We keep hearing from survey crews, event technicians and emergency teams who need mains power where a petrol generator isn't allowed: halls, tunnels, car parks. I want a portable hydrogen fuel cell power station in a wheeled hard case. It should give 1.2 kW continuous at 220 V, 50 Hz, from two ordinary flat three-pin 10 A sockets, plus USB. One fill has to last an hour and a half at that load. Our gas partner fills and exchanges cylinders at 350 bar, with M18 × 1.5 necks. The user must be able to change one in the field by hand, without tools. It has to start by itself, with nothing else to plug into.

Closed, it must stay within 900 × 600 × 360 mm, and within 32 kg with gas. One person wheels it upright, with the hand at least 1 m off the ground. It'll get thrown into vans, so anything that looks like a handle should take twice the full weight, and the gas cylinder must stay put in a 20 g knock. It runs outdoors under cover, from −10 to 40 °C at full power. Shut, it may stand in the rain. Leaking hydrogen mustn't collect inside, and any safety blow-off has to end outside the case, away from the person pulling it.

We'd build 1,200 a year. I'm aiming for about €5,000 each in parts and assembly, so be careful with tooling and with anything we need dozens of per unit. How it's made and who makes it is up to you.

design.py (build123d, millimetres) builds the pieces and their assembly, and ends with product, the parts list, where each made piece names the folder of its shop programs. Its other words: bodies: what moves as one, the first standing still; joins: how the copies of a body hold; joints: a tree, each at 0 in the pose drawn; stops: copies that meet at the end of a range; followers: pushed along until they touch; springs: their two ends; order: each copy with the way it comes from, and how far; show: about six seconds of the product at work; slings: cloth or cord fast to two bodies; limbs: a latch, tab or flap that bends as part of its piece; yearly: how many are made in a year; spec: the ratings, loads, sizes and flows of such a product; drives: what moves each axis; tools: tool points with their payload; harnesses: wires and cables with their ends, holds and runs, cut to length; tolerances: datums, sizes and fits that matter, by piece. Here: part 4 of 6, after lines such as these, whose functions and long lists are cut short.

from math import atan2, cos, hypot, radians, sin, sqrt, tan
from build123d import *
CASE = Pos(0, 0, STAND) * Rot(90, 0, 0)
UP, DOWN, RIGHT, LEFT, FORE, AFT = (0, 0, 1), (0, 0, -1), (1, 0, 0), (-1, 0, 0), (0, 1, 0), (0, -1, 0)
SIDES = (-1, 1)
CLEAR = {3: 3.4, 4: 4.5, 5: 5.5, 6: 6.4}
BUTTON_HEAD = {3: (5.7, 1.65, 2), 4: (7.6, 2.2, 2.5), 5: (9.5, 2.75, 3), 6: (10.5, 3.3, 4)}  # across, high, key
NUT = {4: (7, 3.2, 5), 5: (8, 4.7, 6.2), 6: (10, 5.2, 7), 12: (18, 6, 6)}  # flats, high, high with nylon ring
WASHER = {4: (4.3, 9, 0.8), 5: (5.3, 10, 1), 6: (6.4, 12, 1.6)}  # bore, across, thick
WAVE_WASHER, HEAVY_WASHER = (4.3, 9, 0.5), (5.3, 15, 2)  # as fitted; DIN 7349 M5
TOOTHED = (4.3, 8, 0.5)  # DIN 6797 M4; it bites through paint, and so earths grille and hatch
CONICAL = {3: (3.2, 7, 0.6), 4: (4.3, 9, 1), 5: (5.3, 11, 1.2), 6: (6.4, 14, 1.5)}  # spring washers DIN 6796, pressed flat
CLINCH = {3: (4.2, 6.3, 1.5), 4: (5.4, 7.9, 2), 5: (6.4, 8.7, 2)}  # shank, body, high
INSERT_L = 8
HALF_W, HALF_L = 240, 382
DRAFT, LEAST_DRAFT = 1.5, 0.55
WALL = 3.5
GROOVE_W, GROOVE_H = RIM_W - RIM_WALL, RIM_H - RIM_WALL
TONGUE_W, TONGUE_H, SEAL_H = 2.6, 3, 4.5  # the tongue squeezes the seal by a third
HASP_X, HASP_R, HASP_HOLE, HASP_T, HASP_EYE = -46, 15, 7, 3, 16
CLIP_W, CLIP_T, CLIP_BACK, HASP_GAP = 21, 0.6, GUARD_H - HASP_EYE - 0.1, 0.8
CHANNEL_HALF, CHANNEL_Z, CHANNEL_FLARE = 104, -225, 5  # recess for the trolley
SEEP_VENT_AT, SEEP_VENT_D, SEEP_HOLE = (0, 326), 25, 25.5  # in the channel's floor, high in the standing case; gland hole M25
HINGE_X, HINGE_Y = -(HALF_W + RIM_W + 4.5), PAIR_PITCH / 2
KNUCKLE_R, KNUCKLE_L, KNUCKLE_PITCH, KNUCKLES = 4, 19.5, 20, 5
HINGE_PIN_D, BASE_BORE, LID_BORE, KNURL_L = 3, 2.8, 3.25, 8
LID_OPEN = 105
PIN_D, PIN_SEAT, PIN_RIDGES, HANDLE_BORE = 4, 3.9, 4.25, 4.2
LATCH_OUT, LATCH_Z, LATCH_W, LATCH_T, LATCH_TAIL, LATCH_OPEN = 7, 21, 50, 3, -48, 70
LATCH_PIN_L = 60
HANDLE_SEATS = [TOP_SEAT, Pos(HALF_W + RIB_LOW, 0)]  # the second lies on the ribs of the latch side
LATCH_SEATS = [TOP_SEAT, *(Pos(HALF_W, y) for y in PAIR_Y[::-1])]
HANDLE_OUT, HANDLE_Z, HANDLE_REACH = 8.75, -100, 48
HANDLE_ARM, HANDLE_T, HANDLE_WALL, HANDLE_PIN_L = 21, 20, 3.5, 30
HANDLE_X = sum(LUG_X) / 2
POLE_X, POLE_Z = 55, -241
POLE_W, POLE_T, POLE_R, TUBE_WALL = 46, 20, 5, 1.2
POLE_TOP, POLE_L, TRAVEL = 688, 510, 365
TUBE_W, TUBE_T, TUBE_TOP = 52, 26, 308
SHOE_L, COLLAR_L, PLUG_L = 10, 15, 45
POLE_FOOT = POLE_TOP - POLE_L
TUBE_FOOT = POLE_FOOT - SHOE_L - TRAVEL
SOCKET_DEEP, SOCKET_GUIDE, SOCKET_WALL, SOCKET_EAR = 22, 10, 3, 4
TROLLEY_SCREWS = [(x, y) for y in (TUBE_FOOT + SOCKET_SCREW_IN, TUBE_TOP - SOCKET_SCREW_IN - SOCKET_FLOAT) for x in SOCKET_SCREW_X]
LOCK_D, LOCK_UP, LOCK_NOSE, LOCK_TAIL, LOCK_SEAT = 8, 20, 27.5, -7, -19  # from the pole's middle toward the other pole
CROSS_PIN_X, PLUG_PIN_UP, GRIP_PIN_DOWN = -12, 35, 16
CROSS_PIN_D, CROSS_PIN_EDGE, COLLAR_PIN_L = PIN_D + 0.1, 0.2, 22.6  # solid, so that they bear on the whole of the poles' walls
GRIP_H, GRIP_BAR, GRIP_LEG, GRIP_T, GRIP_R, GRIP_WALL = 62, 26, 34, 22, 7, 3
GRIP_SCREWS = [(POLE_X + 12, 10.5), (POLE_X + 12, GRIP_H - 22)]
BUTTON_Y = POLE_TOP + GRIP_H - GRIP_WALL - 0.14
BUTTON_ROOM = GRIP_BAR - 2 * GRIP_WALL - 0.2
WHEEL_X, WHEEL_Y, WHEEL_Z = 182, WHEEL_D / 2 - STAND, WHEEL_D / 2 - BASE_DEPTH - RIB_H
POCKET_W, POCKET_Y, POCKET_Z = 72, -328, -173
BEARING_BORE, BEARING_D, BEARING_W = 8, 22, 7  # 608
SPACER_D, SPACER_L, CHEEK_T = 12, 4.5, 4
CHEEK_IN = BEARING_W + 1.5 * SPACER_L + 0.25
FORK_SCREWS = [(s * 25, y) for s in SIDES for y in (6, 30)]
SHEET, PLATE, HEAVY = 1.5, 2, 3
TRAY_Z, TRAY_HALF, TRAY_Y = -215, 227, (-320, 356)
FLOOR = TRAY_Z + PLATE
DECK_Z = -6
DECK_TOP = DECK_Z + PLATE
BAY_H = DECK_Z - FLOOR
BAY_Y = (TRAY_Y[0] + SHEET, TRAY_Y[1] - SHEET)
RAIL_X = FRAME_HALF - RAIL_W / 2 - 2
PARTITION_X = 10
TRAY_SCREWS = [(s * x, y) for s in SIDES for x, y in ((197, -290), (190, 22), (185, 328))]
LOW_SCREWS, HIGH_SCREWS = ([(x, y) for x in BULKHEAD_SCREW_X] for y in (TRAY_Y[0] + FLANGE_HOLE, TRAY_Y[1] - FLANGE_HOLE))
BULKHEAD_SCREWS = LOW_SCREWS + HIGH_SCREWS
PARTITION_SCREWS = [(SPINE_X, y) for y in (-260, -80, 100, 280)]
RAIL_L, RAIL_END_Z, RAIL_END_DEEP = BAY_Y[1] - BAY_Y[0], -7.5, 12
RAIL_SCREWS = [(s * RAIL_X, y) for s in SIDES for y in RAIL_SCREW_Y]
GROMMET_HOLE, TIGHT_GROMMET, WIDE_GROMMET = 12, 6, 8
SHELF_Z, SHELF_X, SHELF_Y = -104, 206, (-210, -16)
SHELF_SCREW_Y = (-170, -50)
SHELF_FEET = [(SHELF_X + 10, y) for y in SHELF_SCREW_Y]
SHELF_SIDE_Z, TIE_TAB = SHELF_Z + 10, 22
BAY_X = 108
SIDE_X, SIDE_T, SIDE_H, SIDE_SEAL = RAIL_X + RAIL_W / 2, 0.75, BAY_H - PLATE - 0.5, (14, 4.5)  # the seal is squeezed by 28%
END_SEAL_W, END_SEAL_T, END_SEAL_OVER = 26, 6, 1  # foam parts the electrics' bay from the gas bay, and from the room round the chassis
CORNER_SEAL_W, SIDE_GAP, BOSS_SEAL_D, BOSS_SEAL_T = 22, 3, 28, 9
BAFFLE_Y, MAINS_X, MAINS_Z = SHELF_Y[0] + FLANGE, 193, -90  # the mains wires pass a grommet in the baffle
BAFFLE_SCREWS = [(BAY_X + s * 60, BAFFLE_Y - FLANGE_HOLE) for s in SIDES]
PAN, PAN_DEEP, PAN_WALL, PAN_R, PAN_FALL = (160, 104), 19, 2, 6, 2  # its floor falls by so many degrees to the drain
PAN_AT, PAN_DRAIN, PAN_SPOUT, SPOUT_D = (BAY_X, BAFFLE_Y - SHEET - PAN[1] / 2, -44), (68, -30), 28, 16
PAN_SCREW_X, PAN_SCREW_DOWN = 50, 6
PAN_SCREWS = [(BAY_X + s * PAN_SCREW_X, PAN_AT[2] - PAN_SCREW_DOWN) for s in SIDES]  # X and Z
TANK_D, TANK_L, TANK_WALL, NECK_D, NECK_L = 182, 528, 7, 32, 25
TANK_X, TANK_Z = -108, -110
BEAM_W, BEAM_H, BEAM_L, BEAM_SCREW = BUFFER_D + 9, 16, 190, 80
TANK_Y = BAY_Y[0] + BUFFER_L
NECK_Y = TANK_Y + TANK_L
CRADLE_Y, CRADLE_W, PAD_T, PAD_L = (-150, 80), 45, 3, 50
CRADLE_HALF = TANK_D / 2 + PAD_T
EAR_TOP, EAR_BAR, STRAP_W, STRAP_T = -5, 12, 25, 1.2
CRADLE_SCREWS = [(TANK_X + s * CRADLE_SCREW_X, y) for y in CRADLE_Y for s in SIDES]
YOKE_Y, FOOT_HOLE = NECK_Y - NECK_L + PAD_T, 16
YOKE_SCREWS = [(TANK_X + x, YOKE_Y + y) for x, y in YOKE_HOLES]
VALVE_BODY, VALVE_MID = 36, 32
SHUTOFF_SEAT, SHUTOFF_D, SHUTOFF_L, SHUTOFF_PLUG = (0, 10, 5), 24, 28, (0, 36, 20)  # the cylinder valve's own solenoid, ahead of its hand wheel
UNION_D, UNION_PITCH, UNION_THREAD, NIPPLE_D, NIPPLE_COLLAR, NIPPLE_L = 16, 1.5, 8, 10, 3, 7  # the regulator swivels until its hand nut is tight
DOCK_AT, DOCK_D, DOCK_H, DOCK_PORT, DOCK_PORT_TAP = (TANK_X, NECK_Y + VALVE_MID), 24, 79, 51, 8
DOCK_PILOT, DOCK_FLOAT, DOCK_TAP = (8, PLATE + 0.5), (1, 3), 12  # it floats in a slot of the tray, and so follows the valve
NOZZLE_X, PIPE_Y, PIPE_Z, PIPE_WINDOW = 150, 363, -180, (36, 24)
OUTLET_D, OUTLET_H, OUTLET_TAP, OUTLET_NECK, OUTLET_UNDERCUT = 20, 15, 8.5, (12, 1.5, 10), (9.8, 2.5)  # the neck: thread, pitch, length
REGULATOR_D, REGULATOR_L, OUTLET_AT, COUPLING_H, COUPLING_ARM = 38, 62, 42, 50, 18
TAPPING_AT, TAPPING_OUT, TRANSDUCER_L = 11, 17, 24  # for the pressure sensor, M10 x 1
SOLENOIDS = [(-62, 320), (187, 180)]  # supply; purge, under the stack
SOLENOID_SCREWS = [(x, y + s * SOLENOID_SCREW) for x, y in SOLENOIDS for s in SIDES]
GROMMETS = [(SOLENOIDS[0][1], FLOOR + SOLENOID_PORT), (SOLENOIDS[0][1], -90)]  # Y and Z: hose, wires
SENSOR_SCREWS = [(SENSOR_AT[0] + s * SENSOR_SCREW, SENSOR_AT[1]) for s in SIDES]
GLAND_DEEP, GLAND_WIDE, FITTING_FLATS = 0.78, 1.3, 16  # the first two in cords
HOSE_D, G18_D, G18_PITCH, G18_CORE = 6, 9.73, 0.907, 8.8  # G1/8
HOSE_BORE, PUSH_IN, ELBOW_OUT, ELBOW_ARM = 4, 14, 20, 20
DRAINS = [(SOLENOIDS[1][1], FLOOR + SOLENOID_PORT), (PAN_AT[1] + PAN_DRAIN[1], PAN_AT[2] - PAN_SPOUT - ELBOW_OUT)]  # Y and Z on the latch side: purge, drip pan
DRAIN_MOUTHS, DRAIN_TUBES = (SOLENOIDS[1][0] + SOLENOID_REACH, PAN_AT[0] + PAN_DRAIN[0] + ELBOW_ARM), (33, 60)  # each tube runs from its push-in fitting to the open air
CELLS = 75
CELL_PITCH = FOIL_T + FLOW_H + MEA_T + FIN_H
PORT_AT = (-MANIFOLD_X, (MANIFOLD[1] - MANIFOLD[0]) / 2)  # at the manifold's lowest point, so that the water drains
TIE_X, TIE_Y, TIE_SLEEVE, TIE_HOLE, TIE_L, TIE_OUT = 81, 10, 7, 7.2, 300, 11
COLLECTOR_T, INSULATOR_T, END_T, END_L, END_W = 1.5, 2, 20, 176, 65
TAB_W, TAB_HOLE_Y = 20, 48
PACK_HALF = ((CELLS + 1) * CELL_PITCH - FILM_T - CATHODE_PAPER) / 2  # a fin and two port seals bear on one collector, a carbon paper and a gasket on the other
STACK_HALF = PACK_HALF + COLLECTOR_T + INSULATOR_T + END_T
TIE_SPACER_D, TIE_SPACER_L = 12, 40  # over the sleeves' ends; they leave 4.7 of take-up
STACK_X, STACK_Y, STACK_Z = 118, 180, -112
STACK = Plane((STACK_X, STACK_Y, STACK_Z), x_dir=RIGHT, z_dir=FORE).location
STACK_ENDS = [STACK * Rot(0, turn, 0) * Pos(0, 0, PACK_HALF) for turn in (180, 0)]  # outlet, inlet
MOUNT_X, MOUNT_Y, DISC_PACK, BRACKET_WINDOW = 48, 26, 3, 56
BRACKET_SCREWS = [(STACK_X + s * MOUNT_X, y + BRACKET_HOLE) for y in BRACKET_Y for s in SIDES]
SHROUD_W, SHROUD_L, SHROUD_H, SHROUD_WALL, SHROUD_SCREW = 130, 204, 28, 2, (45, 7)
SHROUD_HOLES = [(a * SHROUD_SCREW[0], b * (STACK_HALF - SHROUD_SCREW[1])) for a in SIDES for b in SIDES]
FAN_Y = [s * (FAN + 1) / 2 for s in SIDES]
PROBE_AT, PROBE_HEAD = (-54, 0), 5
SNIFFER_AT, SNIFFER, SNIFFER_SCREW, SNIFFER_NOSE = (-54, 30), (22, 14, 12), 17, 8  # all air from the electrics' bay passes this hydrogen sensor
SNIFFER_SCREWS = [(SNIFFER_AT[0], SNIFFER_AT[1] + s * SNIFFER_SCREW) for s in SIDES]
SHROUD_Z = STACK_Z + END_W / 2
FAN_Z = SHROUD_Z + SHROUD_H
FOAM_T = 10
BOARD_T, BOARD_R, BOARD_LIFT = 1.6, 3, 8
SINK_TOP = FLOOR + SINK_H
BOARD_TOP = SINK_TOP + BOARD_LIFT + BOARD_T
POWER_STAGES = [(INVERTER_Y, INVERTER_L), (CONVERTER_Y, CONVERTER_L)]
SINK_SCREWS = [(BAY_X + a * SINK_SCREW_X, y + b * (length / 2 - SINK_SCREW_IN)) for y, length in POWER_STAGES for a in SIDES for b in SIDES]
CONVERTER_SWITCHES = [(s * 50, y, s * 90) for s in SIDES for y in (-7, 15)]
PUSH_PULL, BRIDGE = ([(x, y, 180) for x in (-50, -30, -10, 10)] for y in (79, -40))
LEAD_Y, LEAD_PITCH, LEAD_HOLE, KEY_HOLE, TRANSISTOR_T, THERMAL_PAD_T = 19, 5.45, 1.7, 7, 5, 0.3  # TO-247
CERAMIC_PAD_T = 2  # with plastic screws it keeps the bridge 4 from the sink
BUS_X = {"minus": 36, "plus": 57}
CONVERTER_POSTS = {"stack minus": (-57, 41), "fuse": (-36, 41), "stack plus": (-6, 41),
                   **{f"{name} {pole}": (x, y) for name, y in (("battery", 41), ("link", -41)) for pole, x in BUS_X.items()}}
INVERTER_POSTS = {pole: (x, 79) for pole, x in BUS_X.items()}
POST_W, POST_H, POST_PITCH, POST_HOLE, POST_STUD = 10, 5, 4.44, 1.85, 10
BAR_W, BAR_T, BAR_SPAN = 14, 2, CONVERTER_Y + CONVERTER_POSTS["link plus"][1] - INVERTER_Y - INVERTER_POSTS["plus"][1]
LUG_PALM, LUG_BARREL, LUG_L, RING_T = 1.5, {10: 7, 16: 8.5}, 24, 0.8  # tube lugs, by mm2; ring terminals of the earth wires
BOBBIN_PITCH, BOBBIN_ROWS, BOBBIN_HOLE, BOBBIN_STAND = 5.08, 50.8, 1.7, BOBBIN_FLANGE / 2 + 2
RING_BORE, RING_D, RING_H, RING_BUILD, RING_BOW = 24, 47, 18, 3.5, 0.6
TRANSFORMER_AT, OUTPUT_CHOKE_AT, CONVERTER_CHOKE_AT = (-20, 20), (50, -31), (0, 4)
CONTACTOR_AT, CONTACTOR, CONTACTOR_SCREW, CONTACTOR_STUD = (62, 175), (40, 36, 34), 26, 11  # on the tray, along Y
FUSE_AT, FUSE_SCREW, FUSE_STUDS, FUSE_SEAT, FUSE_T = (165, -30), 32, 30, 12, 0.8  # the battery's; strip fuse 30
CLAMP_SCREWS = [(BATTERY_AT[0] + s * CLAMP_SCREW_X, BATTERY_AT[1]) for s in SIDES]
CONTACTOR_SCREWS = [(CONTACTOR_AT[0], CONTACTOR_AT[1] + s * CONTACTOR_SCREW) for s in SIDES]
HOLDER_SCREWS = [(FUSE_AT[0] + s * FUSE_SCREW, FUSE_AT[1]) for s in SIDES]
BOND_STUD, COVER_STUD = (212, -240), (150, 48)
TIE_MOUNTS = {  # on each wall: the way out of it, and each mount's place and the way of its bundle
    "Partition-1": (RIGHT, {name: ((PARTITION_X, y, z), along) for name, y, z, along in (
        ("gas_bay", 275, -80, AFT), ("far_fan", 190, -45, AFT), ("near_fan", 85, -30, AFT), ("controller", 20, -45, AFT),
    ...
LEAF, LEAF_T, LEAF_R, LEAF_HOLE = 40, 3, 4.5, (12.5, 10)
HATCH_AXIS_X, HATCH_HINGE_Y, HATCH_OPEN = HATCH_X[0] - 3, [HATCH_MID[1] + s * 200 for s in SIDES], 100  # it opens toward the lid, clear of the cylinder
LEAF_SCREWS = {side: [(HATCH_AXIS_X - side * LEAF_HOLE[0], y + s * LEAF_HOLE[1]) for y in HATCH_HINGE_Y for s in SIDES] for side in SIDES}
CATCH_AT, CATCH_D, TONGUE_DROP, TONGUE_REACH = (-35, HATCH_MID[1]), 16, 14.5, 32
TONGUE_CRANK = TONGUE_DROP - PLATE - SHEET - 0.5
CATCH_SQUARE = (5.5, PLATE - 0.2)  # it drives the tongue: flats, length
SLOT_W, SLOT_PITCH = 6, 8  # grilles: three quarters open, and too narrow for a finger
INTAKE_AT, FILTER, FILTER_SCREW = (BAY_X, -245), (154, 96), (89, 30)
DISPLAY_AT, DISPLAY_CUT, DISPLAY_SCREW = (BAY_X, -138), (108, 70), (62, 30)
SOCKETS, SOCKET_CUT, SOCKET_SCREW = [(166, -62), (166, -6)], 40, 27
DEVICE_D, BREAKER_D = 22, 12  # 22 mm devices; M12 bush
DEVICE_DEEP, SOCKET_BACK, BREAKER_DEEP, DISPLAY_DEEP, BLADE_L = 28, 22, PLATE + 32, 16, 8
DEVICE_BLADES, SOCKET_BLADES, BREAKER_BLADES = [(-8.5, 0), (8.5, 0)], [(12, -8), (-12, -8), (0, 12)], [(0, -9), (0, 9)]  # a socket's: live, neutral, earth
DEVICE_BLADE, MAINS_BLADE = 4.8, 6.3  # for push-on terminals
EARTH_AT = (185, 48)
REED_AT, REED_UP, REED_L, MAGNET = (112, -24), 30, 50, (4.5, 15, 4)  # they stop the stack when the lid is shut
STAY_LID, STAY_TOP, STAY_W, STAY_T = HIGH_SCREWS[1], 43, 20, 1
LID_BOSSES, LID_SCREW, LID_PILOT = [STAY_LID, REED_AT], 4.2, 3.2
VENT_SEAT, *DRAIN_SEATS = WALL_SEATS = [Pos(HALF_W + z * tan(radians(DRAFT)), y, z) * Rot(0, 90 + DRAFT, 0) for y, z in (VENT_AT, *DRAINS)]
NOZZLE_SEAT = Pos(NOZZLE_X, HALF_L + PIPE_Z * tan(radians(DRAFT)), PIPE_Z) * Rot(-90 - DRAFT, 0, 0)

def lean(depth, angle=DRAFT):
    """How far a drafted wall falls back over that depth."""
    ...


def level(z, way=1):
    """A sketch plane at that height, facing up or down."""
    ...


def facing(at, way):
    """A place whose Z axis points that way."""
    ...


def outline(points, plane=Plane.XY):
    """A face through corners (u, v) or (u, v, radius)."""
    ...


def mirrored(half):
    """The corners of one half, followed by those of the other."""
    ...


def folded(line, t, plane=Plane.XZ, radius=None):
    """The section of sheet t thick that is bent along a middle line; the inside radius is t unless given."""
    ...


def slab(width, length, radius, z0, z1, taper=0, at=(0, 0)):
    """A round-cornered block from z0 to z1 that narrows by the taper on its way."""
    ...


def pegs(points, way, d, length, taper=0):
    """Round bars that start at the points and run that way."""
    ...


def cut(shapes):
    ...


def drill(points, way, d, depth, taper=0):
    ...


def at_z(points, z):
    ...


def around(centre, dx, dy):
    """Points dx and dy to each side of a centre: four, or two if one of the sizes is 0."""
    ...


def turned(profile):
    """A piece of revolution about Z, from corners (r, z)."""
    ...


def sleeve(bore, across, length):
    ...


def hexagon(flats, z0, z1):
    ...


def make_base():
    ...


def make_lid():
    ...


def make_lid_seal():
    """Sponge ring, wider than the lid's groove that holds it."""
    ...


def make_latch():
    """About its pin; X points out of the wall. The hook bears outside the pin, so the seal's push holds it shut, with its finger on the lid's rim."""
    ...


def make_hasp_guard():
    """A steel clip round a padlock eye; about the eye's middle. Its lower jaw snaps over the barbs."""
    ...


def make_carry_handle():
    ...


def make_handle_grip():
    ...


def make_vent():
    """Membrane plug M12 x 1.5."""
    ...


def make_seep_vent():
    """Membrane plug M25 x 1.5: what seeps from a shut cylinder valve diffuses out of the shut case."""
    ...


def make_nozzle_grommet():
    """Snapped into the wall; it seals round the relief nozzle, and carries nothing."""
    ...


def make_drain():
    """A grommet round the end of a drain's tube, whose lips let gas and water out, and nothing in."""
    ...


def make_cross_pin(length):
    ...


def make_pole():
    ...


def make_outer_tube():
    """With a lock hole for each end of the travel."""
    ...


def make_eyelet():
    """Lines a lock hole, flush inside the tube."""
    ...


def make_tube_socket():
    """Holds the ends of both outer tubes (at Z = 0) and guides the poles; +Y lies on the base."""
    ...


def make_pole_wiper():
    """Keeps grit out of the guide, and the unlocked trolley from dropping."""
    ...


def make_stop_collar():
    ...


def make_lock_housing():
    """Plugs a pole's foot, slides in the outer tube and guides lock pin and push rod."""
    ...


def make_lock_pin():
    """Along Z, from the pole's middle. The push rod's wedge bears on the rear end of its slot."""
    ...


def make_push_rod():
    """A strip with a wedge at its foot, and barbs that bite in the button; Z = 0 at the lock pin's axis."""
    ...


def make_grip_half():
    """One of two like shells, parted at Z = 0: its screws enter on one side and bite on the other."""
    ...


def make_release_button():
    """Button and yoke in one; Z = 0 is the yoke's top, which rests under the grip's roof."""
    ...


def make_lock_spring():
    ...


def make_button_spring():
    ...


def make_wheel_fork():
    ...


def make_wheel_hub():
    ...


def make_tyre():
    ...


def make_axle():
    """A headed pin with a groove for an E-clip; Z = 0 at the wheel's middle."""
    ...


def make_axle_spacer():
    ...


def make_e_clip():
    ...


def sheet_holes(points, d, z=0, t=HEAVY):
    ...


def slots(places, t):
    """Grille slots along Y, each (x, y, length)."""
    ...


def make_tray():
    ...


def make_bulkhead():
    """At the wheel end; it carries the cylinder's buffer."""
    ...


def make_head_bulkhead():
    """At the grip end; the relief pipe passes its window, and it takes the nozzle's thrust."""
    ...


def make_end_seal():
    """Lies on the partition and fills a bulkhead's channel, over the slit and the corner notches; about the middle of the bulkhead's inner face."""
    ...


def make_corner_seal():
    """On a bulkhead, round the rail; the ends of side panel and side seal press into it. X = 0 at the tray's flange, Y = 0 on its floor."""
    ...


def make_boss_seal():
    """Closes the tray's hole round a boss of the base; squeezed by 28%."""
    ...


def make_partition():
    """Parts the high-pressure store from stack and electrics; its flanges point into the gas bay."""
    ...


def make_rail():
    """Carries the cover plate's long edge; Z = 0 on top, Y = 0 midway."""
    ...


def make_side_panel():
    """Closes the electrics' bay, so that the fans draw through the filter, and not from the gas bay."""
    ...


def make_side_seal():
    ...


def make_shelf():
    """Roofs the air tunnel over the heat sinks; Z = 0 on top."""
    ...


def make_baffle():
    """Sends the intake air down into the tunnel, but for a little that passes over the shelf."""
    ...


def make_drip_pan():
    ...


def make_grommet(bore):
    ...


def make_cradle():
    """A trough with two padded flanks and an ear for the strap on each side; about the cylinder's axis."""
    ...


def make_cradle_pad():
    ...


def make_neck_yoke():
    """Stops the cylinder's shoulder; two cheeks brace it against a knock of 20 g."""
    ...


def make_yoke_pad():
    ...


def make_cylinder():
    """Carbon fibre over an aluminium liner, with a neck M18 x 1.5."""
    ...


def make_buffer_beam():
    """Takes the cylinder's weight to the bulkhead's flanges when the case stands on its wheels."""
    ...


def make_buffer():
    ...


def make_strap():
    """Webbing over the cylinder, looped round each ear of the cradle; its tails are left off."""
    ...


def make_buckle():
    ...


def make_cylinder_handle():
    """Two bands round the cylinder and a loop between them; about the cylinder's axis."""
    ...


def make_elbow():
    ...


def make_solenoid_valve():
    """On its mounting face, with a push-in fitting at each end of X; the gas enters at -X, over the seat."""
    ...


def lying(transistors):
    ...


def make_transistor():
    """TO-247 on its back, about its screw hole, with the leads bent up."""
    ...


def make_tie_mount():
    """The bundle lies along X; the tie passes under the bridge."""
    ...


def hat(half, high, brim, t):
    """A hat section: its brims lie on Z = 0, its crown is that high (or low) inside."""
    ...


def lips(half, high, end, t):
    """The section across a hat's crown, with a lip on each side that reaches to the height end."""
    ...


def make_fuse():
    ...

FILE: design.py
def hinge_leaf(side, knuckles):
    """A leaf of a friction hinge whose axis lies along Y; knuckles are (start, length)."""
    with BuildPart() as leaf:
        add(slab(LEAF / 2 - LEAF_R - 0.5, LEAF, 2, -LEAF_R, LEAF_T - LEAF_R, 0, (side * (LEAF / 2 + LEAF_R + 0.5) / 2, 0)))
        for y, length in knuckles:
            add([*pegs([(0, y, 0)], FORE, 2 * LEAF_R - 0.4, length), slab(LEAF_R + 3, length, 0, -LEAF_R, LEAF_T - LEAF_R, 0, (side * (LEAF_R + 3) / 2, y + length / 2))])
        sheet_holes(around((side * LEAF_HOLE[0], 0), 0, LEAF_HOLE[1]), CLEAR[4], -LEAF_R)
        add(pegs([(0, -LEAF / 2, 0)], FORE, 4, LEAF), mode=Mode.ADD if side > 0 else Mode.SUBTRACT)
    return leaf.part


def make_fixed_leaf():
    return hinge_leaf(1, [(-LEAF / 2, LEAF / 4), (LEAF / 4, LEAF / 4)])


def make_moving_leaf():
    return hinge_leaf(-1, [(0.1 - LEAF / 4, LEAF / 2 - 0.2)])


def make_catch_body():
    return turned([(4, -12), (CATCH_D / 2, -12), (CATCH_D / 2, 0), (11, 0), (10, 3), (4, 3)])


def make_catch_knob():
    under = -TONGUE_DROP
    with BuildPart() as knob:
        add([*pegs([(0, 0, under)], UP, 7.9, 3 - under), *pegs([(0, 0, 3)], UP, 16, 4), slab(34, 5, 2, 7, 20)])
        flats, length = CATCH_SQUARE
        add(slab(flats, flats, 0, under - length, under))
        drill([(0, 0, under - length)], UP, 4, 10)
    return knob.part


def make_catch_tongue():
    """Cranked, to turn under the partition's flange."""
    low, high = -PLATE / 2, TONGUE_CRANK - PLATE / 2
    with BuildPart() as tongue:
        extrude(folded([(-8, low), (15, low), (20, high), (TONGUE_REACH, high)], PLATE), amount=7, both=True)
        cut(slab(CATCH_SQUARE[0] + 0.1, CATCH_SQUARE[0] + 0.1, 0, -PLATE, 0))
    return tongue.part


def make_filter():
    return slab(*FILTER, 3, 0, FOAM_T)


def make_filter_frame():
    """A basket that hangs in the cover plate; Z = 0 under the grille."""
    with BuildPart() as frame:
        extrude(hat(FILTER[0] / 2 + 0.3, -FOAM_T, FILTER_SCREW[0] + 7, SHEET), amount=FILTER[1] / 2 - 3, both=True)
        extrude(lips(FILTER[1] / 2 + 0.3, -FOAM_T, -1, SHEET), amount=FILTER[0] / 2 - 5, both=True)
        cut([slab(44, FILTER[1] - 12, 3, -FOAM_T - SHEET, -FOAM_T, 0, (48 * k, 0)) for k in (-1, 0, 1)])
        sheet_holes(around((0, 0), *FILTER_SCREW), CLEAR[4], -SHEET)
    return frame.part


def make_intake_grille():
    with BuildPart() as grille:
        add(slab(2 * (FILTER_SCREW[0] + 7), FILTER[1] + 8, 4, 0, SHEET))
        cut(slots([(k * SLOT_PITCH, s * 23, 42) for k in range(-9, 10) for s in SIDES], SHEET))
        sheet_holes(around((0, 0), *FILTER_SCREW), CLEAR[4])
    return grille.part


def make_display():
    with BuildPart() as display:
        add([slab(2 * DISPLAY_SCREW[0] + 12, DISPLAY_CUT[1] + 10, 4, 0, HEAVY), slab(DISPLAY_CUT[0] - 1, DISPLAY_CUT[1] - 1, 2, -DISPLAY_DEEP, 0)])
        cut(slab(96, 55, 0, HEAVY - 0.6, HEAVY))
        sheet_holes(around((0, 0), *DISPLAY_SCREW), CLEAR[4])
    return display.part


def blades(places, z, width=MAINS_BLADE):
    """Spade terminals that hang from that height."""
    return [slab(0.8, width, 0, z - BLADE_L, z, 0, at) for at in places]


def make_socket():
    """Flat three-pin outlet, 10 A 250 V, with shutters."""
    with BuildPart() as socket:
        add([slab(2 * SOCKET_SCREW + 12, SOCKET_CUT + 8, 4, 0, HEAVY), slab(SOCKET_CUT - 1, SOCKET_CUT - 1, 3, -SOCKET_BACK, HEAVY + 2), *blades(SOCKET_BLADES, -SOCKET_BACK)])
        with BuildSketch(level(HEAVY + 2)):
            with Locations(Pos(0, 10.3), *(Rot(0, 0, s * 60) * Pos(0, -7.9) * Rot(0, 0, -s * 30) for s in SIDES)):
                Rectangle(2, 7.3)
        extrude(amount=-3, mode=Mode.SUBTRACT)
        sheet_holes(around((0, 0), SOCKET_SCREW, 0), CLEAR[4])
    return socket.part


def panel_device(bore=0):
    """A round device on the panel's face: bezel, threaded barrel and two terminals."""
    r = DEVICE_D / 2
    with BuildPart() as device:
        add(turned([(0, -DEVICE_DEEP), (r, -DEVICE_DEEP), (r, 0), (r + 3, 0), (r + 2, HEAVY), (0, HEAVY)]))
        add(blades(DEVICE_BLADES, -DEVICE_DEEP, DEVICE_BLADE))
        if bore:
            drill([(0, 0, HEAVY)], DOWN, bore, 12)
    return device.part


def make_switch_body():
    return panel_device(16)


def make_start_cap():
    return turned([(0, -7), (7.9, -7), (7.9, HEAVY + 2, 1), (0, HEAVY + 2)])


def make_stop_cap():
    return turned([(0, -5), (7.9, -5), (7.9, 12), (18, 14), (18, 22, 5), (0, 23)])


def make_selector_knob():
    with BuildPart() as knob:
        add([turned([(0, HEAVY - 12), (7.95, HEAVY - 12), (7.95, HEAVY + 2, 1), (0, HEAVY + 2)]), slab(5, 22, 2, HEAVY + 1, HEAVY + 13)])
    return knob.part


def make_charging_inlet():
    with BuildPart() as inlet:
        add(panel_device())
        cut(Pos(0, 0, HEAVY - 10) * sleeve(2.5, 5.8, 10))  # barrel plug 5.5 x 2.5
    return inlet.part


def make_usb_outlet():
    with BuildPart() as outlet:
        add(panel_device())
        cut(slab(12.5, 5.1, 0, HEAVY - 9, HEAVY))  # USB-A
        add(slab(11, 1.8, 0, HEAVY - 9, HEAVY - 0.5, 0, (0, 1)))
    return outlet.part


def make_sounder():
    """It warns of a hydrogen leak, an overload or an empty cylinder."""
    with BuildPart() as sounder:
        add(panel_device())
        with Locations((0, 0, HEAVY)), PolarLocations(5, 6):
            Hole(1.2, 4)
    return sounder.part


def make_breaker():
    """It comes from below; its bush and reset button stand out of the panel."""
    with BuildPart() as breaker:
        add([slab(15, 29, 1, -BREAKER_DEEP, -PLATE), *pegs([(0, 0, -PLATE)], UP, BREAKER_D, 10), *pegs([(0, 0, 8)], UP, 7, 5), *blades(BREAKER_BLADES, -BREAKER_DEEP)])
    return breaker.part


def make_lid_switch():
    """A threaded barrel, held by a nut on each side of the panel; the lid's magnet opens its contact."""
    return turned([(0, REED_UP - REED_L), (BREAKER_D / 2, REED_UP - REED_L), (BREAKER_D / 2, REED_UP, 1), (0, REED_UP)])


def make_lid_stay():
    """Webbing, folded toward the hinges under the shut lid and taut when it is open; about its screw on the cover plate."""
    arm, high = STAY_LID[0] - HINGE_X, STAY_TOP - DECK_TOP
    reach, turn = hypot(arm, STAY_TOP), atan2(STAY_TOP, arm) + radians(LID_OPEN)
    taut = hypot(reach * cos(turn) - arm, reach * sin(turn) - DECK_TOP)
    leg = (taut - radians(180) * (high - STAY_T) / 2) / 2
    with BuildPart() as stay:
        with BuildSketch(Plane.XZ):
            with Locations((0, high / 2)):
                SlotCenterToCenter(2 * leg, high)
                SlotCenterToCenter(2 * leg, high - 2 * STAY_T, mode=Mode.SUBTRACT)
            split(bisect_by=Plane.YZ.offset(STAY_W / 2), keep=Keep.BOTTOM)
        extrude(amount=STAY_W / 2, both=True)
        drill([(0, 0, 0)], UP, CLEAR[4], high)
    return stay.part


# ---------------------------------------------------------------- Standard parts


def make_screw(d, length):
    """Button head, ISO 7380."""
    head, high, key = BUTTON_HEAD[d]
    with BuildPart() as screw:
        add(turned([(0, -length), (0.38 * d, -length), (d / 2, 0.12 * d - length), (d / 2, 0), (head / 2, 0), (head / 2, 0.15 * high), (0.42 * head, 0.6 * high), (0.22 * head, high), (0, high)]))
        cut(hexagon(key, 0.4 * high, high))
    return screw.part


def make_tapping_screw(d, length):
    with BuildPart() as screw:
        add(turned([(0, -length), (0.1 * d, -length), (d / 2, 0.8 * d - length), (d / 2, 0), (0.95 * d, 0), (0.95 * d, 0.83 * d, 0.4 * d), (0, 0.83 * d)]))
        cut([slab(d, 0.2 * d, 0, 0.3 * d, d), slab(0.2 * d, d, 0, 0.3 * d, d)])
    return screw.part


def ring_nut(d, flats, high):
    with BuildPart() as nut:
        add(hexagon(flats, 0, high))
        drill([(0, 0, 0)], UP, d, high)
    return nut.part


def make_lock_nut(d):
    flats, high, over = NUT[d]
    with BuildPart() as nut:
        add([ring_nut(d, flats, high), sleeve(d, flats - 0.6, over)])
    return nut.part


def make_wing_nut():
    with BuildPart() as nut:
        extrude(outline(mirrored([(4, 2), (12.5, 11.5, 1), (8.5, 13, 1), (3, 6.5)]), Plane.XZ), amount=1, both=True)
        add(turned([(0, 0), (5, 0), (4, 6.5), (0, 6.5)]))
        drill([(0, 0, 0)], UP, 5, 13)
    return nut.part


def make_clinch_nut(d):
    shank, body, high = CLINCH[d]
    return turned([(d / 2, -0.9), (shank / 2, -0.9), (shank / 2, 0), (body / 2, 0), (body / 2, high), (d / 2, high)])


def make_insert(d):
    return turned([(d / 2, 0), (d / 2, -INSERT_L), (d / 2 + 0.5, -INSERT_L), (d / 2 + 0.5, 0)])


def make_pin(d, length):
    """A pin with broken ends, from Z = 0 up, or down if its length is negative."""
    r, end = d / 2, 0.1 * d * (1 if length > 0 else -1)
    return turned([(0, 0), (0.8 * r, 0), (r, end), (r, length - end), (0.8 * r, length), (0, length)])


def make_grooved_pin(length):
    """ISO 8745: three ridges rise toward Z = 0, the end that goes in last."""
    r = PIN_D / 2
    with BuildPart() as pin:
        add(make_pin(PIN_D, length))
        ridge = outline([(r - 0.5, 0.5), (PIN_RIDGES / 2, 0.5), (r - 0.02, length / 2), (r - 0.5, length / 2)], Plane.XZ)
        extrude([Rot(0, 0, 120 * k) * ridge for k in range(3)], amount=0.2, both=True)
    return pin.part


def make_hinge_pin():
    """Its outer end is knurled, and bites in the base's outer knuckle."""
    return make_pin(HINGE_PIN_D, KNUCKLES * KNUCKLE_PITCH)


def make_o_ring(bore, cord):
    with BuildPart() as ring:
        Torus((bore + cord) / 2, cord / 2)
    return ring.part


def make_bearing_inner():
    return sleeve(BEARING_BORE, 12.5, BEARING_W)


def make_bearing_outer():
    return sleeve(12.6, BEARING_D, BEARING_W)


# ---------------------------------------------------------------- Where the repeated parts sit


def seats(points, z, way=UP):
    return [facing(p, way) for p in at_z(points, z)]


def flat(groups):
    return [place for places in groups.values() for place in places]


def copies(piece, places):
    return [CASE * place * piece for place in places]


def on(frames, *steps):
    """Each step taken in each frame."""
    return [frame * step for frame in frames for step in steps]


def lift(z):
    return Pos(0, 0, z)


def in_gland(ring):
    return lift(GLAND_DEEP * ring[1] / 2)


FLIP = Rot(180, 0, 0)
LATCHES = on(LATCH_SEATS, Pos(LATCH_OUT, 0, LATCH_Z))
HANDLES = on(HANDLE_SEATS, Pos(HANDLE_OUT, 0, HANDLE_Z) * Plane.YZ.location)
POLES = [Plane((s * POLE_X, POLE_FOOT, POLE_Z), x_dir=(-s, 0, 0), z_dir=FORE).location for s in SIDES]
LOCKS = on(POLES, Plane((0, 0, LOCK_UP), x_dir=UP, z_dir=RIGHT).location)
GRIP_HALVES = [Pos(0, POLE_TOP, POLE_Z) * Rot(0, turn, 0) for turn in (0, 180)]
TUBE_SOCKETS = [Plane((0, y, POLE_Z), x_dir=(s, 0, 0), z_dir=(0, -s, 0)).location for s, y in zip(SIDES, (TUBE_FOOT, TUBE_TOP))]
BUTTON = Plane((0, BUTTON_Y, POLE_Z), x_dir=RIGHT, z_dir=FORE).location
COLLAR_UP = TUBE_TOP - COLLAR_L - POLE_FOOT
FORKS = [Pos(s * WHEEL_X, WHEEL_Y, WHEEL_Z) for s in SIDES]
WHEELS = on(FORKS, Rot(0, 90, 0))
BEARINGS = on(WHEELS, lift(-SPACER_L / 2 - BEARING_W), lift(SPACER_L / 2))
SIDE = Pos(SIDE_X, sum(BAY_Y) / 2, FLOOR + PLATE + SIDE_H / 2) * Plane.YZ.location
BEAM = Plane((TANK_X, BAY_Y[0], TANK_Z), x_dir=RIGHT, z_dir=FORE).location

CRADLES = [Pos(TANK_X, y, TANK_Z) for y in CRADLE_Y]
VALVE_AT = Vector(TANK_X, NECK_Y + VALVE_MID, TANK_Z)
REGULATOR = Plane(VALVE_AT - (VALVE_BODY / 2 + UNION_THREAD + NIPPLE_L, 0, 0), x_dir=UP, z_dir=LEFT).location
COUPLING_AT = REGULATOR.position + (-OUTLET_AT, 0, REGULATOR_D / 2 + 1)
SHUTOFF = Pos(VALVE_AT) * facing(SHUTOFF_SEAT, FORE)
DOCK, OUTLET = Pos(*DOCK_AT, FLOOR), Plane((NOZZLE_X, TRAY_Y[1], PIPE_Z), x_dir=RIGHT, z_dir=FORE).location
DOCK_FOOT, DOCK_INLET, NOZZLE = DOCK * lift(-DOCK_PILOT[1]) * FLIP, DOCK * facing((0, DOCK_D / 2, DOCK_PORT), FORE), OUTLET * lift(OUTLET_H)
DRAIN_STARTS = [facing((x - PUSH_IN, *at), RIGHT) for x, at in zip(DRAIN_MOUTHS, DRAINS)]
SPOUT = Pos(PAN_AT) * Plane((*PAN_DRAIN, -PAN_SPOUT), x_dir=FORE, z_dir=DOWN).location
SEEP_SEAT = Pos(*SEEP_VENT_AT, CHANNEL_Z) * FLIP
SOLENOID_SEATS = {name: Pos(*at, FLOOR) for name, at in zip(("supply", "purge"), SOLENOIDS)}
LAYERS = [STACK * lift(k * CELL_PITCH - PACK_HALF) for k in range(CELLS + 1)]
TIES = [Pos(x, y) for x, y in around((0, 0), TIE_X, TIE_Y)]
END_FACES = on(STACK_ENDS, lift(STACK_HALF - PACK_HALF))
TIE_SEATS = [END_FACES[0], END_FACES[1] * lift(TIE_SPACER_L)]
STACK_PORTS = on(END_FACES, Pos(*PORT_AT))
FANS = [Pos(STACK_X, STACK_Y + y, FAN_Z) for y in FAN_Y]
SHROUD_TOP = Pos(STACK_X, STACK_Y, FAN_Z)
PROBE_SEAT, SNIFFER_SEAT = SHROUD_TOP * Pos(*PROBE_AT), SHROUD_TOP * Pos(*SNIFFER_AT) * Rot(0, 0, 90)
SHROUD_SEATS = [Pos(STACK_X + x, STACK_Y + y, SHROUD_Z + SHROUD_WALL) for x, y in SHROUD_HOLES]
INVERTER, CONVERTER = [Pos(BAY_X, y, BOARD_TOP) for y, _ in POWER_STAGES]
TRANSISTORS = {name: on([board * lift(SINK_TOP - BOARD_TOP)], *lying(places))
               for name, board, places in (("Push-pull", INVERTER, PUSH_PULL), ("Bridge", INVERTER, BRIDGE), ("Converter", CONVERTER, CONVERTER_SWITCHES))}
ON_RUBBER, ON_CERAMIC = on(TRANSISTORS["Push-pull"] + TRANSISTORS["Converter"], lift(THERMAL_PAD_T)), on(TRANSISTORS["Bridge"], lift(CERAMIC_PAD_T))
TRANSFORMER = INVERTER * Plane((*TRANSFORMER_AT, BOBBIN_STAND), x_dir=RIGHT, z_dir=FORE).location
RINGS = [INVERTER * Pos(*OUTPUT_CHOKE_AT, RING_H / 2 + RING_BUILD), CONVERTER * Pos(*CONVERTER_CHOKE_AT, RING_H / 2 + RING_BUILD + 0.5)]
POSTS = {name: board * Pos(*at, POST_H) for board, posts in ((INVERTER, INVERTER_POSTS), (CONVERTER, CONVERTER_POSTS)) for name, at in posts.items()}
CONTACTOR_SEAT, HOLDER_SEAT = Pos(*CONTACTOR_AT, FLOOR) * Rot(0, 0, 90), Pos(*FUSE_AT, SHELF_Z)
STACK_LUGS = [at * Pos(0, TAB_HOLE_Y, COLLECTOR_T) * Rot(0, 0, turn) for at, turn in zip(STACK_ENDS, (0, 180))]  # minus, plus
LUGS = {
    "contactor in": CONTACTOR_SEAT * Pos(CONTACTOR_STUD, 0, CONTACTOR[2]),
    "contactor out": CONTACTOR_SEAT * Rot(0, 0, 180) * Pos(CONTACTOR_STUD, 0, CONTACTOR[2]),
    **{f"{source} {pole}": POSTS[f"{source} {pole}"] * lift(FUSE_T * ((source, pole) == ("stack", "plus"))) * Rot(0, 0, 90) for source in ("stack", "battery") for pole in BUS_X},
    **{name: HOLDER_SEAT * Pos(s * FUSE_STUDS / 2, 0, FUSE_SEAT + FUSE_T) * Rot(0, 0, -s * 90) for name, s in (("holder in", 1), ("holder out", -1))},
}
HEAVY_LUGS = [name for name in LUGS if name.startswith(("contactor", "stack"))]
LIGHT_LUGS = [name for name in LUGS if name not in HEAVY_LUGS]
MOUNT_SEATS = {name: Plane(at, x_dir=along, z_dir=out) for out, mounts in TIE_MOUNTS.values() for name, (at, along) in mounts.items()}
TRANSDUCER = REGULATOR * facing((0, TAPPING_OUT, TAPPING_AT), FORE)
CONTROLLER_TOP = SHELF_Z - SHEET + BOARD_LIFT + BOARD_T
HATCH_HINGES = [Pos(HATCH_AXIS_X, y, DECK_TOP + LEAF_R) * Rot(0, 0, 180) for y in HATCH_HINGE_Y]
GRILLE_SCREWS, UNIT_SCREWS = around(INTAKE_AT, *FILTER_SCREW), around(DISPLAY_AT, *DISPLAY_SCREW) + [p for at in SOCKETS for p in around(at, SOCKET_SCREW, 0)]
PANEL_SCREWS = GRILLE_SCREWS + UNIT_SCREWS + LEAF_SCREWS[1]
TRAY_NUTS = SHELF_FEET + CRADLE_SCREWS + YOKE_SCREWS + BRACKET_SCREWS + CONTACTOR_SCREWS + SINK_SCREWS
SHELF_NUTS = BAFFLE_SCREWS + CLAMP_SCREWS + HOLDER_SCREWS

CLINCH_NUTS = {
    "tray": seats(TRAY_NUTS, TRAY_Z, DOWN),
    "low bulkhead": seats(LOW_SCREWS, DECK_Z - SHEET, DOWN),
    "high bulkhead": seats(HIGH_SCREWS, DECK_Z - SHEET, DOWN),
    "spine": seats(PARTITION_SCREWS, DECK_Z - SHEET, DOWN),
    "shelf side": [facing((PARTITION_X - SHEET, y, SHELF_SIDE_Z), LEFT) for y in SHELF_SCREW_Y],
    "sensor": [facing((PARTITION_X, y, z), RIGHT) for y, z in SENSOR_SCREWS],
    "shelf": seats(SHELF_NUTS, SHELF_Z - SHEET, DOWN),
    "cover": seats(PANEL_SCREWS, DECK_Z, DOWN),
    "hatch": seats(LEAF_SCREWS[-1], DECK_Z, DOWN),
    "low bulkhead foot": seats(LOW_SCREWS, FLOOR + SHEET),
    "high bulkhead foot": seats(HIGH_SCREWS, FLOOR + SHEET),
    "spine foot": seats(PARTITION_SCREWS, FLOOR + SHEET),
    "beam": on([BEAM], *seats(around((0, 0), 0, BEAM_SCREW), SHEET)),
    "baffle": [facing((x, BAFFLE_Y, z), FORE) for x, z in PAN_SCREWS],
}
BOND_WASHERS = {"panel": seats(GRILLE_SCREWS, DECK_TOP + HEAVY), "hatch": seats(LEAF_SCREWS[-1], DECK_TOP + LEAF_T), "hinges": seats(LEAF_SCREWS[1], DECK_TOP + LEAF_T)}
SHORT_SCREWS = {  # M4 x 8
    "walls": seats(BULKHEAD_SCREWS + PARTITION_SCREWS, TRAY_Z, DOWN),
    "brackets": seats(CRADLE_SCREWS + YOKE_SCREWS + BRACKET_SCREWS[:2] + CONTACTOR_SCREWS, FLOOR + HEAVY),
    "floating bracket": seats(BRACKET_SCREWS[2:], FLOOR + HEAVY),
    "sniffer": on([SHROUD_TOP], *seats(SNIFFER_SCREWS, HEAVY)),
    "pan": [facing((x, BAFFLE_Y - SHEET - PAN_WALL - lean(PAN_SCREW_DOWN, LEAST_DRAFT), z), AFT) for x, z in PAN_SCREWS],
    "sinks": seats(SINK_SCREWS, FLOOR + HEAVY),
    "valves": seats(SOLENOID_SCREWS, TRAY_Z, DOWN),
    "shelf feet": seats(SHELF_FEET, FLOOR + SHEET),
    "shelf side": [facing((PARTITION_X + SHEET, y, SHELF_SIDE_Z), RIGHT) for y in SHELF_SCREW_Y],
    "shelf top": seats(BAFFLE_SCREWS + CLAMP_SCREWS, SHELF_Z + SHEET) + seats(HOLDER_SCREWS, SHELF_Z + HEAVY),
    "sensor": [facing((PARTITION_X - SHEET - HEAVY, y, z), LEFT) for y, z in SENSOR_SCREWS],
    "shroud": on(SHROUD_SEATS, lift(CONICAL[4][2])),
    "panel": on(BOND_WASHERS["panel"], lift(TOOTHED[2])) + seats(UNIT_SCREWS, DECK_TOP + HEAVY),
    "cover": seats([p for p in RAIL_SCREWS + BULKHEAD_SCREWS + PARTITION_SCREWS if p != STAY_LID], DECK_TOP),
    **{name: on(BOND_WASHERS[name], lift(TOOTHED[2])) for name in ("hatch", "hinges")},
    "beam": on([BEAM], *seats(around((0, 0), 0, BEAM_SCREW), -SHEET, DOWN)),
}
LONG_SCREWS = {  # M4 x 12
    "low rail": [facing((s * RAIL_X, TRAY_Y[0], DECK_Z + RAIL_END_Z), AFT) for s in SIDES],
    "high rail": [facing((s * RAIL_X, TRAY_Y[1], DECK_Z + RAIL_END_Z), FORE) for s in SIDES],
    "stay": seats([STAY_LID], DECK_TOP + STAY_T + WASHER[4][2]),
}
BASE_INSERTS = {
    "tray": seats(TRAY_SCREWS, TRAY_Z),
    "trolley": seats(TROLLEY_SCREWS, CHANNEL_Z, DOWN),
    "wheels": on(FORKS, *seats(FORK_SCREWS, POCKET_Z - WHEEL_Z, DOWN)),
}
MOUNT_SCREWS = {  # M5 x 12
    "tray": on(BASE_INSERTS["tray"], lift(PLATE + HEAVY_WASHER[2])),
    "trolley": on(BASE_INSERTS["trolley"], lift(SOCKET_EAR)),
    "wheels": on(BASE_INSERTS["wheels"], lift(CHEEK_T)),
    "stack outlet": on(END_FACES[:1], *(Pos(s * MOUNT_X, MOUNT_Y, HEAVY) for s in SIDES)),
    "stack inlet": on(END_FACES[1:], *(Pos(s * MOUNT_X, MOUNT_Y, HEAVY) for s in SIDES)),
    "buffer": [facing((TANK_X, TRAY_Y[0], TANK_Z), AFT)],
    "dock": [DOCK_FOOT * lift(HEAVY_WASHER[2])],
}
TERMINAL_NUTS = {
    **{name: [at * lift(LUG_PALM)] for name, at in LUGS.items()},
    "fuse": [POSTS["fuse"] * lift(FUSE_T)],
    "bars": [POSTS[name] * lift(BAR_T) for pole in BUS_X for name in (pole, f"link {pole}")],
    "tray bond": seats([BOND_STUD], FLOOR + RING_T),
    "cover bond": seats([COVER_STUD], DECK_Z - RING_T, DOWN),
    "earth": seats([EARTH_AT], DECK_TOP),
}

if __name__ == "__main__":
    solenoid_valve, switch_body, transistor, fuse = make_solenoid_valve(), make_switch_body(), make_transistor(), make_fuse()
    assembly = Compound(children=[
        CASE * make_base(),  # Base-1
        CASE * make_lid(),  # Lid-1
        CASE * lift(GROOVE_H - SEAL_H) * make_lid_seal(),  # Lid seal-1
        *copies(make_hinge_pin(), [facing((HINGE_X, s * (HINGE_Y - KNUCKLES * KNUCKLE_PITCH / 2), 0), (0, s, 0)) for s in SIDES]),  # Hinge pin
        *copies(make_latch(), LATCHES),  # Latch
        *copies(make_grooved_pin(LATCH_PIN_L), on(LATCHES, facing((0, -LATCH_PIN_L / 2, 0), FORE))),  # Latch pin
        *copies(make_hasp_guard(), [Pos(HASP_X, HALF_L + HASP_EYE) * Rot(0, turn, 0) * lift(HASP_GAP + HASP_T / 2) for turn in (0, 180)]),  # Padlock guard
        *copies(make_carry_handle(), HANDLES),  # Carry handle
        *copies(make_handle_grip(), HANDLES),  # Handle grip
        *copies(make_grooved_pin(HANDLE_PIN_L), on(HANDLES, *(facing((s * (HANDLE_X + HANDLE_PIN_L / 2), 0, 0), (-s, 0, 0)) for s in SIDES))),  # Handle pin
        *copies(sleeve(*WAVE_WASHER), on(HANDLES, *(facing((s * (HANDLE_X + HANDLE_ARM / 2), 0, 0), (s, 0, 0)) for s in SIDES))),  # Wave washer
        CASE * VENT_SEAT * make_vent(),  # Vent-1
        *copies(ring_nut(12, *NUT[12][:2]), [VENT_SEAT * lift(-WALL) * FLIP, OUTLET * lift(-SHEET) * FLIP]),  # Vent nut
        CASE * SEEP_SEAT * make_seep_vent(),  # Seep vent-1
        CASE * SEEP_SEAT * lift(-WALL) * FLIP * ring_nut(SEEP_VENT_D, 29, 4),  # Seep vent nut-1
        *copies(make_drain(), DRAIN_SEATS),  # Drain
        CASE * DRAIN_STARTS[0] * sleeve(HOSE_BORE, HOSE_D, DRAIN_TUBES[0]),  # Purge tube-1
        CASE * DRAIN_STARTS[1] * sleeve(HOSE_BORE, HOSE_D, DRAIN_TUBES[1]),  # Drip tube-1
        CASE * NOZZLE_SEAT * make_nozzle_grommet(),  # Nozzle grommet-1
        *copies(make_boss_seal(), seats([at for at in TROLLEY_SCREWS if at[0] > 0], (CHANNEL_Z + WALL + TRAY_Z - BOSS_SEAL_T) / 2)),  # Boss seal
        *copies(make_insert(5), flat(BASE_INSERTS)),  # Base insert
        *copies(make_tapping_screw(LID_SCREW, 13), seats([STAY_LID], STAY_TOP - STAY_T - WASHER[4][2], DOWN) + seats([REED_AT], STAY_TOP - MAGNET[2], DOWN)),  # Lid screw
        CASE * facing((*REED_AT, STAY_TOP), DOWN) * sleeve(*MAGNET),  # Lid magnet-1
        CASE * Pos(*STAY_LID, DECK_TOP) * make_lid_stay(),  # Lid stay-1
        *copies(sleeve(*WASHER[4]), seats([STAY_LID], DECK_TOP + STAY_T) + seats([STAY_LID], STAY_TOP - STAY_T, DOWN)),  # Stay washer

        *copies(make_tube_socket(), TUBE_SOCKETS),  # Tube socket
        *copies(make_outer_tube(), on(POLES, lift(TUBE_FOOT - POLE_FOOT))),  # Outer tube
        *copies(make_eyelet(), on(LOCKS, Pos(0, 0, TUBE_W / 2), Pos(-TRAVEL, 0, TUBE_W / 2))),  # Eyelet
        *copies(make_pole_wiper(), on(POLES, lift(TUBE_TOP + SOCKET_GUIDE - POLE_FOOT))),  # Pole wiper
        *copies(make_pole(), POLES),  # Pole
        *copies(make_stop_collar(), on(POLES, lift(COLLAR_UP))),  # Stop collar
        *copies(make_cross_pin(COLLAR_PIN_L), on(POLES, facing((CROSS_PIN_X, -COLLAR_PIN_L / 2, COLLAR_UP + COLLAR_L / 2), FORE))),  # Collar pin
        *copies(make_lock_housing(), POLES),  # Lock housing
        *copies(make_cross_pin(POLE_T), on(POLES, *(facing((CROSS_PIN_X, -POLE_T / 2, z), FORE) for z in (PLUG_PIN_UP, POLE_L - GRIP_PIN_DOWN)))),  # Pole pin
        *copies(make_lock_pin(), LOCKS),  # Lock pin
        *copies(make_lock_spring(), on(LOCKS, lift(LOCK_SEAT))),  # Lock spring
        *copies(make_push_rod(), on(POLES, lift(LOCK_UP))),  # Push rod
        *copies(make_grip_half(), GRIP_HALVES),  # Grip half
        *copies(make_tapping_screw(2.9, 9.5), on(GRIP_HALVES, *seats(GRIP_SCREWS, GRIP_WALL))),  # Grip screw
        CASE * BUTTON * make_release_button(),  # Release button-1
        CASE * BUTTON * lift(-BUTTON_ROOM) * make_button_spring(),  # Button spring-1

        *copies(make_wheel_fork(), FORKS),  # Wheel fork
        *copies(make_wheel_hub(), WHEELS),  # Wheel hub
        *copies(make_tyre(), WHEELS),  # Tyre
        *copies(make_bearing_inner(), BEARINGS),  # Bearing inner ring
        *copies(make_bearing_outer(), BEARINGS),  # Bearing outer ring
        *copies(make_axle_spacer(), on(WHEELS, *(lift(k * (SPACER_L + BEARING_W) - SPACER_L / 2) for k in (-1, 0, 1)))),  # Axle spacer
        *copies(make_axle(), WHEELS),  # Axle
        *copies(make_e_clip(), on(WHEELS, lift(CHEEK_IN + CHEEK_T + 0.12) * Rot(0, 0, 180))),  # Axle clip

        CASE * lift(TRAY_Z) * make_tray(),  # Tray-1
        CASE * Pos(0, TRAY_Y[0], FLOOR) * make_bulkhead(),  # Bulkhead-1
        CASE * Pos(0, TRAY_Y[1], FLOOR) * Rot(0, 0, 180) * make_head_bulkhead(),  # Head bulkhead-1
        *copies(make_corner_seal(), [Pos(TRAY_HALF - PLATE, y - s * SIDE_SEAL[1] / 2, FLOOR) * Plane.XZ.location for s, y in zip(SIDES, BAY_Y)]),  # Corner seal
        *copies(make_end_seal(), [Plane((PARTITION_X + END_SEAL_T / 2, y, FLOOR + BAY_H / 2), x_dir=(0, -s, 0), z_dir=RIGHT).location for s, y in zip(SIDES, BAY_Y)]),  # End seal
        CASE * Pos(PARTITION_X, 0, FLOOR) * make_partition(),  # Partition-1
        *copies(make_rail(), [Pos(s * RAIL_X, sum(BAY_Y) / 2, DECK_Z) * Rot(0, 0, 90 - s * 90) for s in SIDES]),  # Rim rail
        CASE * SIDE * make_side_panel(),  # Side panel-1
        CASE * SIDE * Pos(0, (SIDE_SEAL[0] - SIDE_H) / 2, SIDE_T) * make_side_seal(),  # Side seal-1
        CASE * lift(SHELF_Z) * make_shelf(),  # Shelf-1
        CASE * Pos(BAY_X, BAFFLE_Y, SHELF_Z) * Rot(0, 0, 180) * make_baffle(),  # Baffle-1
        CASE * Pos(PAN_AT) * make_drip_pan(),  # Drip pan-1
        CASE * SPOUT * make_elbow(),  # Drip elbow-1
        *copies(make_grommet(TIGHT_GROMMET), [facing((PARTITION_X - SHEET / 2, y, z), RIGHT) for y, z in GROMMETS]),  # Grommet
        CASE * facing((MAINS_X, BAFFLE_Y - SHEET / 2, MAINS_Z), FORE) * make_grommet(WIDE_GROMMET),  # Mains grommet-1
        *copies(make_tie_mount(), [seat.location for seat in MOUNT_SEATS.values()]),  # Tie mount
        *copies(make_clinch_nut(4), flat(CLINCH_NUTS)),  # Clinch nut
        *copies(make_screw(4, 8), flat(SHORT_SCREWS)),  # Short screw
        *copies(make_screw(4, 12), flat(LONG_SCREWS)),  # Long screw
        *copies(make_screw(5, 12), flat(MOUNT_SCREWS)),  # Mounting screw
        *copies(sleeve(*HEAVY_WASHER), [*seats(TRAY_SCREWS, FLOOR), DOCK_FOOT]),  # Tray washer
        *copies(make_pin(5, 12), seats([BOND_STUD], TRAY_Z) + seats([COVER_STUD], DECK_TOP, DOWN)),  # Earth stud
        *copies(sleeve(*CONICAL[5]), flat(TERMINAL_NUTS)),  # Terminal washer
        *copies(ring_nut(5, *NUT[5][:2]), on(flat(TERMINAL_NUTS), lift(CONICAL[5][2]))),  # Terminal nut

        *copies(make_cradle(), CRADLES),  # Cradle
        *copies(make_cradle_pad(), on(CRADLES, *(Rot(0, s * 45, 0) * lift(-CRADLE_HALF) for s in SIDES))),  # Cradle pad
        CASE * Pos(TANK_X, YOKE_Y, FLOOR) * make_neck_yoke(),  # Neck yoke-1
        CASE * Pos(TANK_X, YOKE_Y, TANK_Z) * Plane.XZ.location * make_yoke_pad(),  # Yoke pad-1
        CASE * BEAM * make_buffer_beam(),  # Buffer beam-1
        CASE * BEAM * lift(SHEET) * make_buffer(),  # Buffer-1
        CASE * facing((TANK_X, TANK_Y, TANK_Z), FORE) * make_cylinder(),  # Hydrogen cylinder-1
        CASE * Pos(TANK_X, 0, TANK_Z) * make_cylinder_handle(),  # Cylinder handle-1
        *copies(make_strap(), CRADLES),  # Cylinder strap
        *copies(make_buckle(), on(CRADLES, Rot(0, 40, 0) * lift(TANK_D / 2 + STRAP_T))),  # Strap buckle
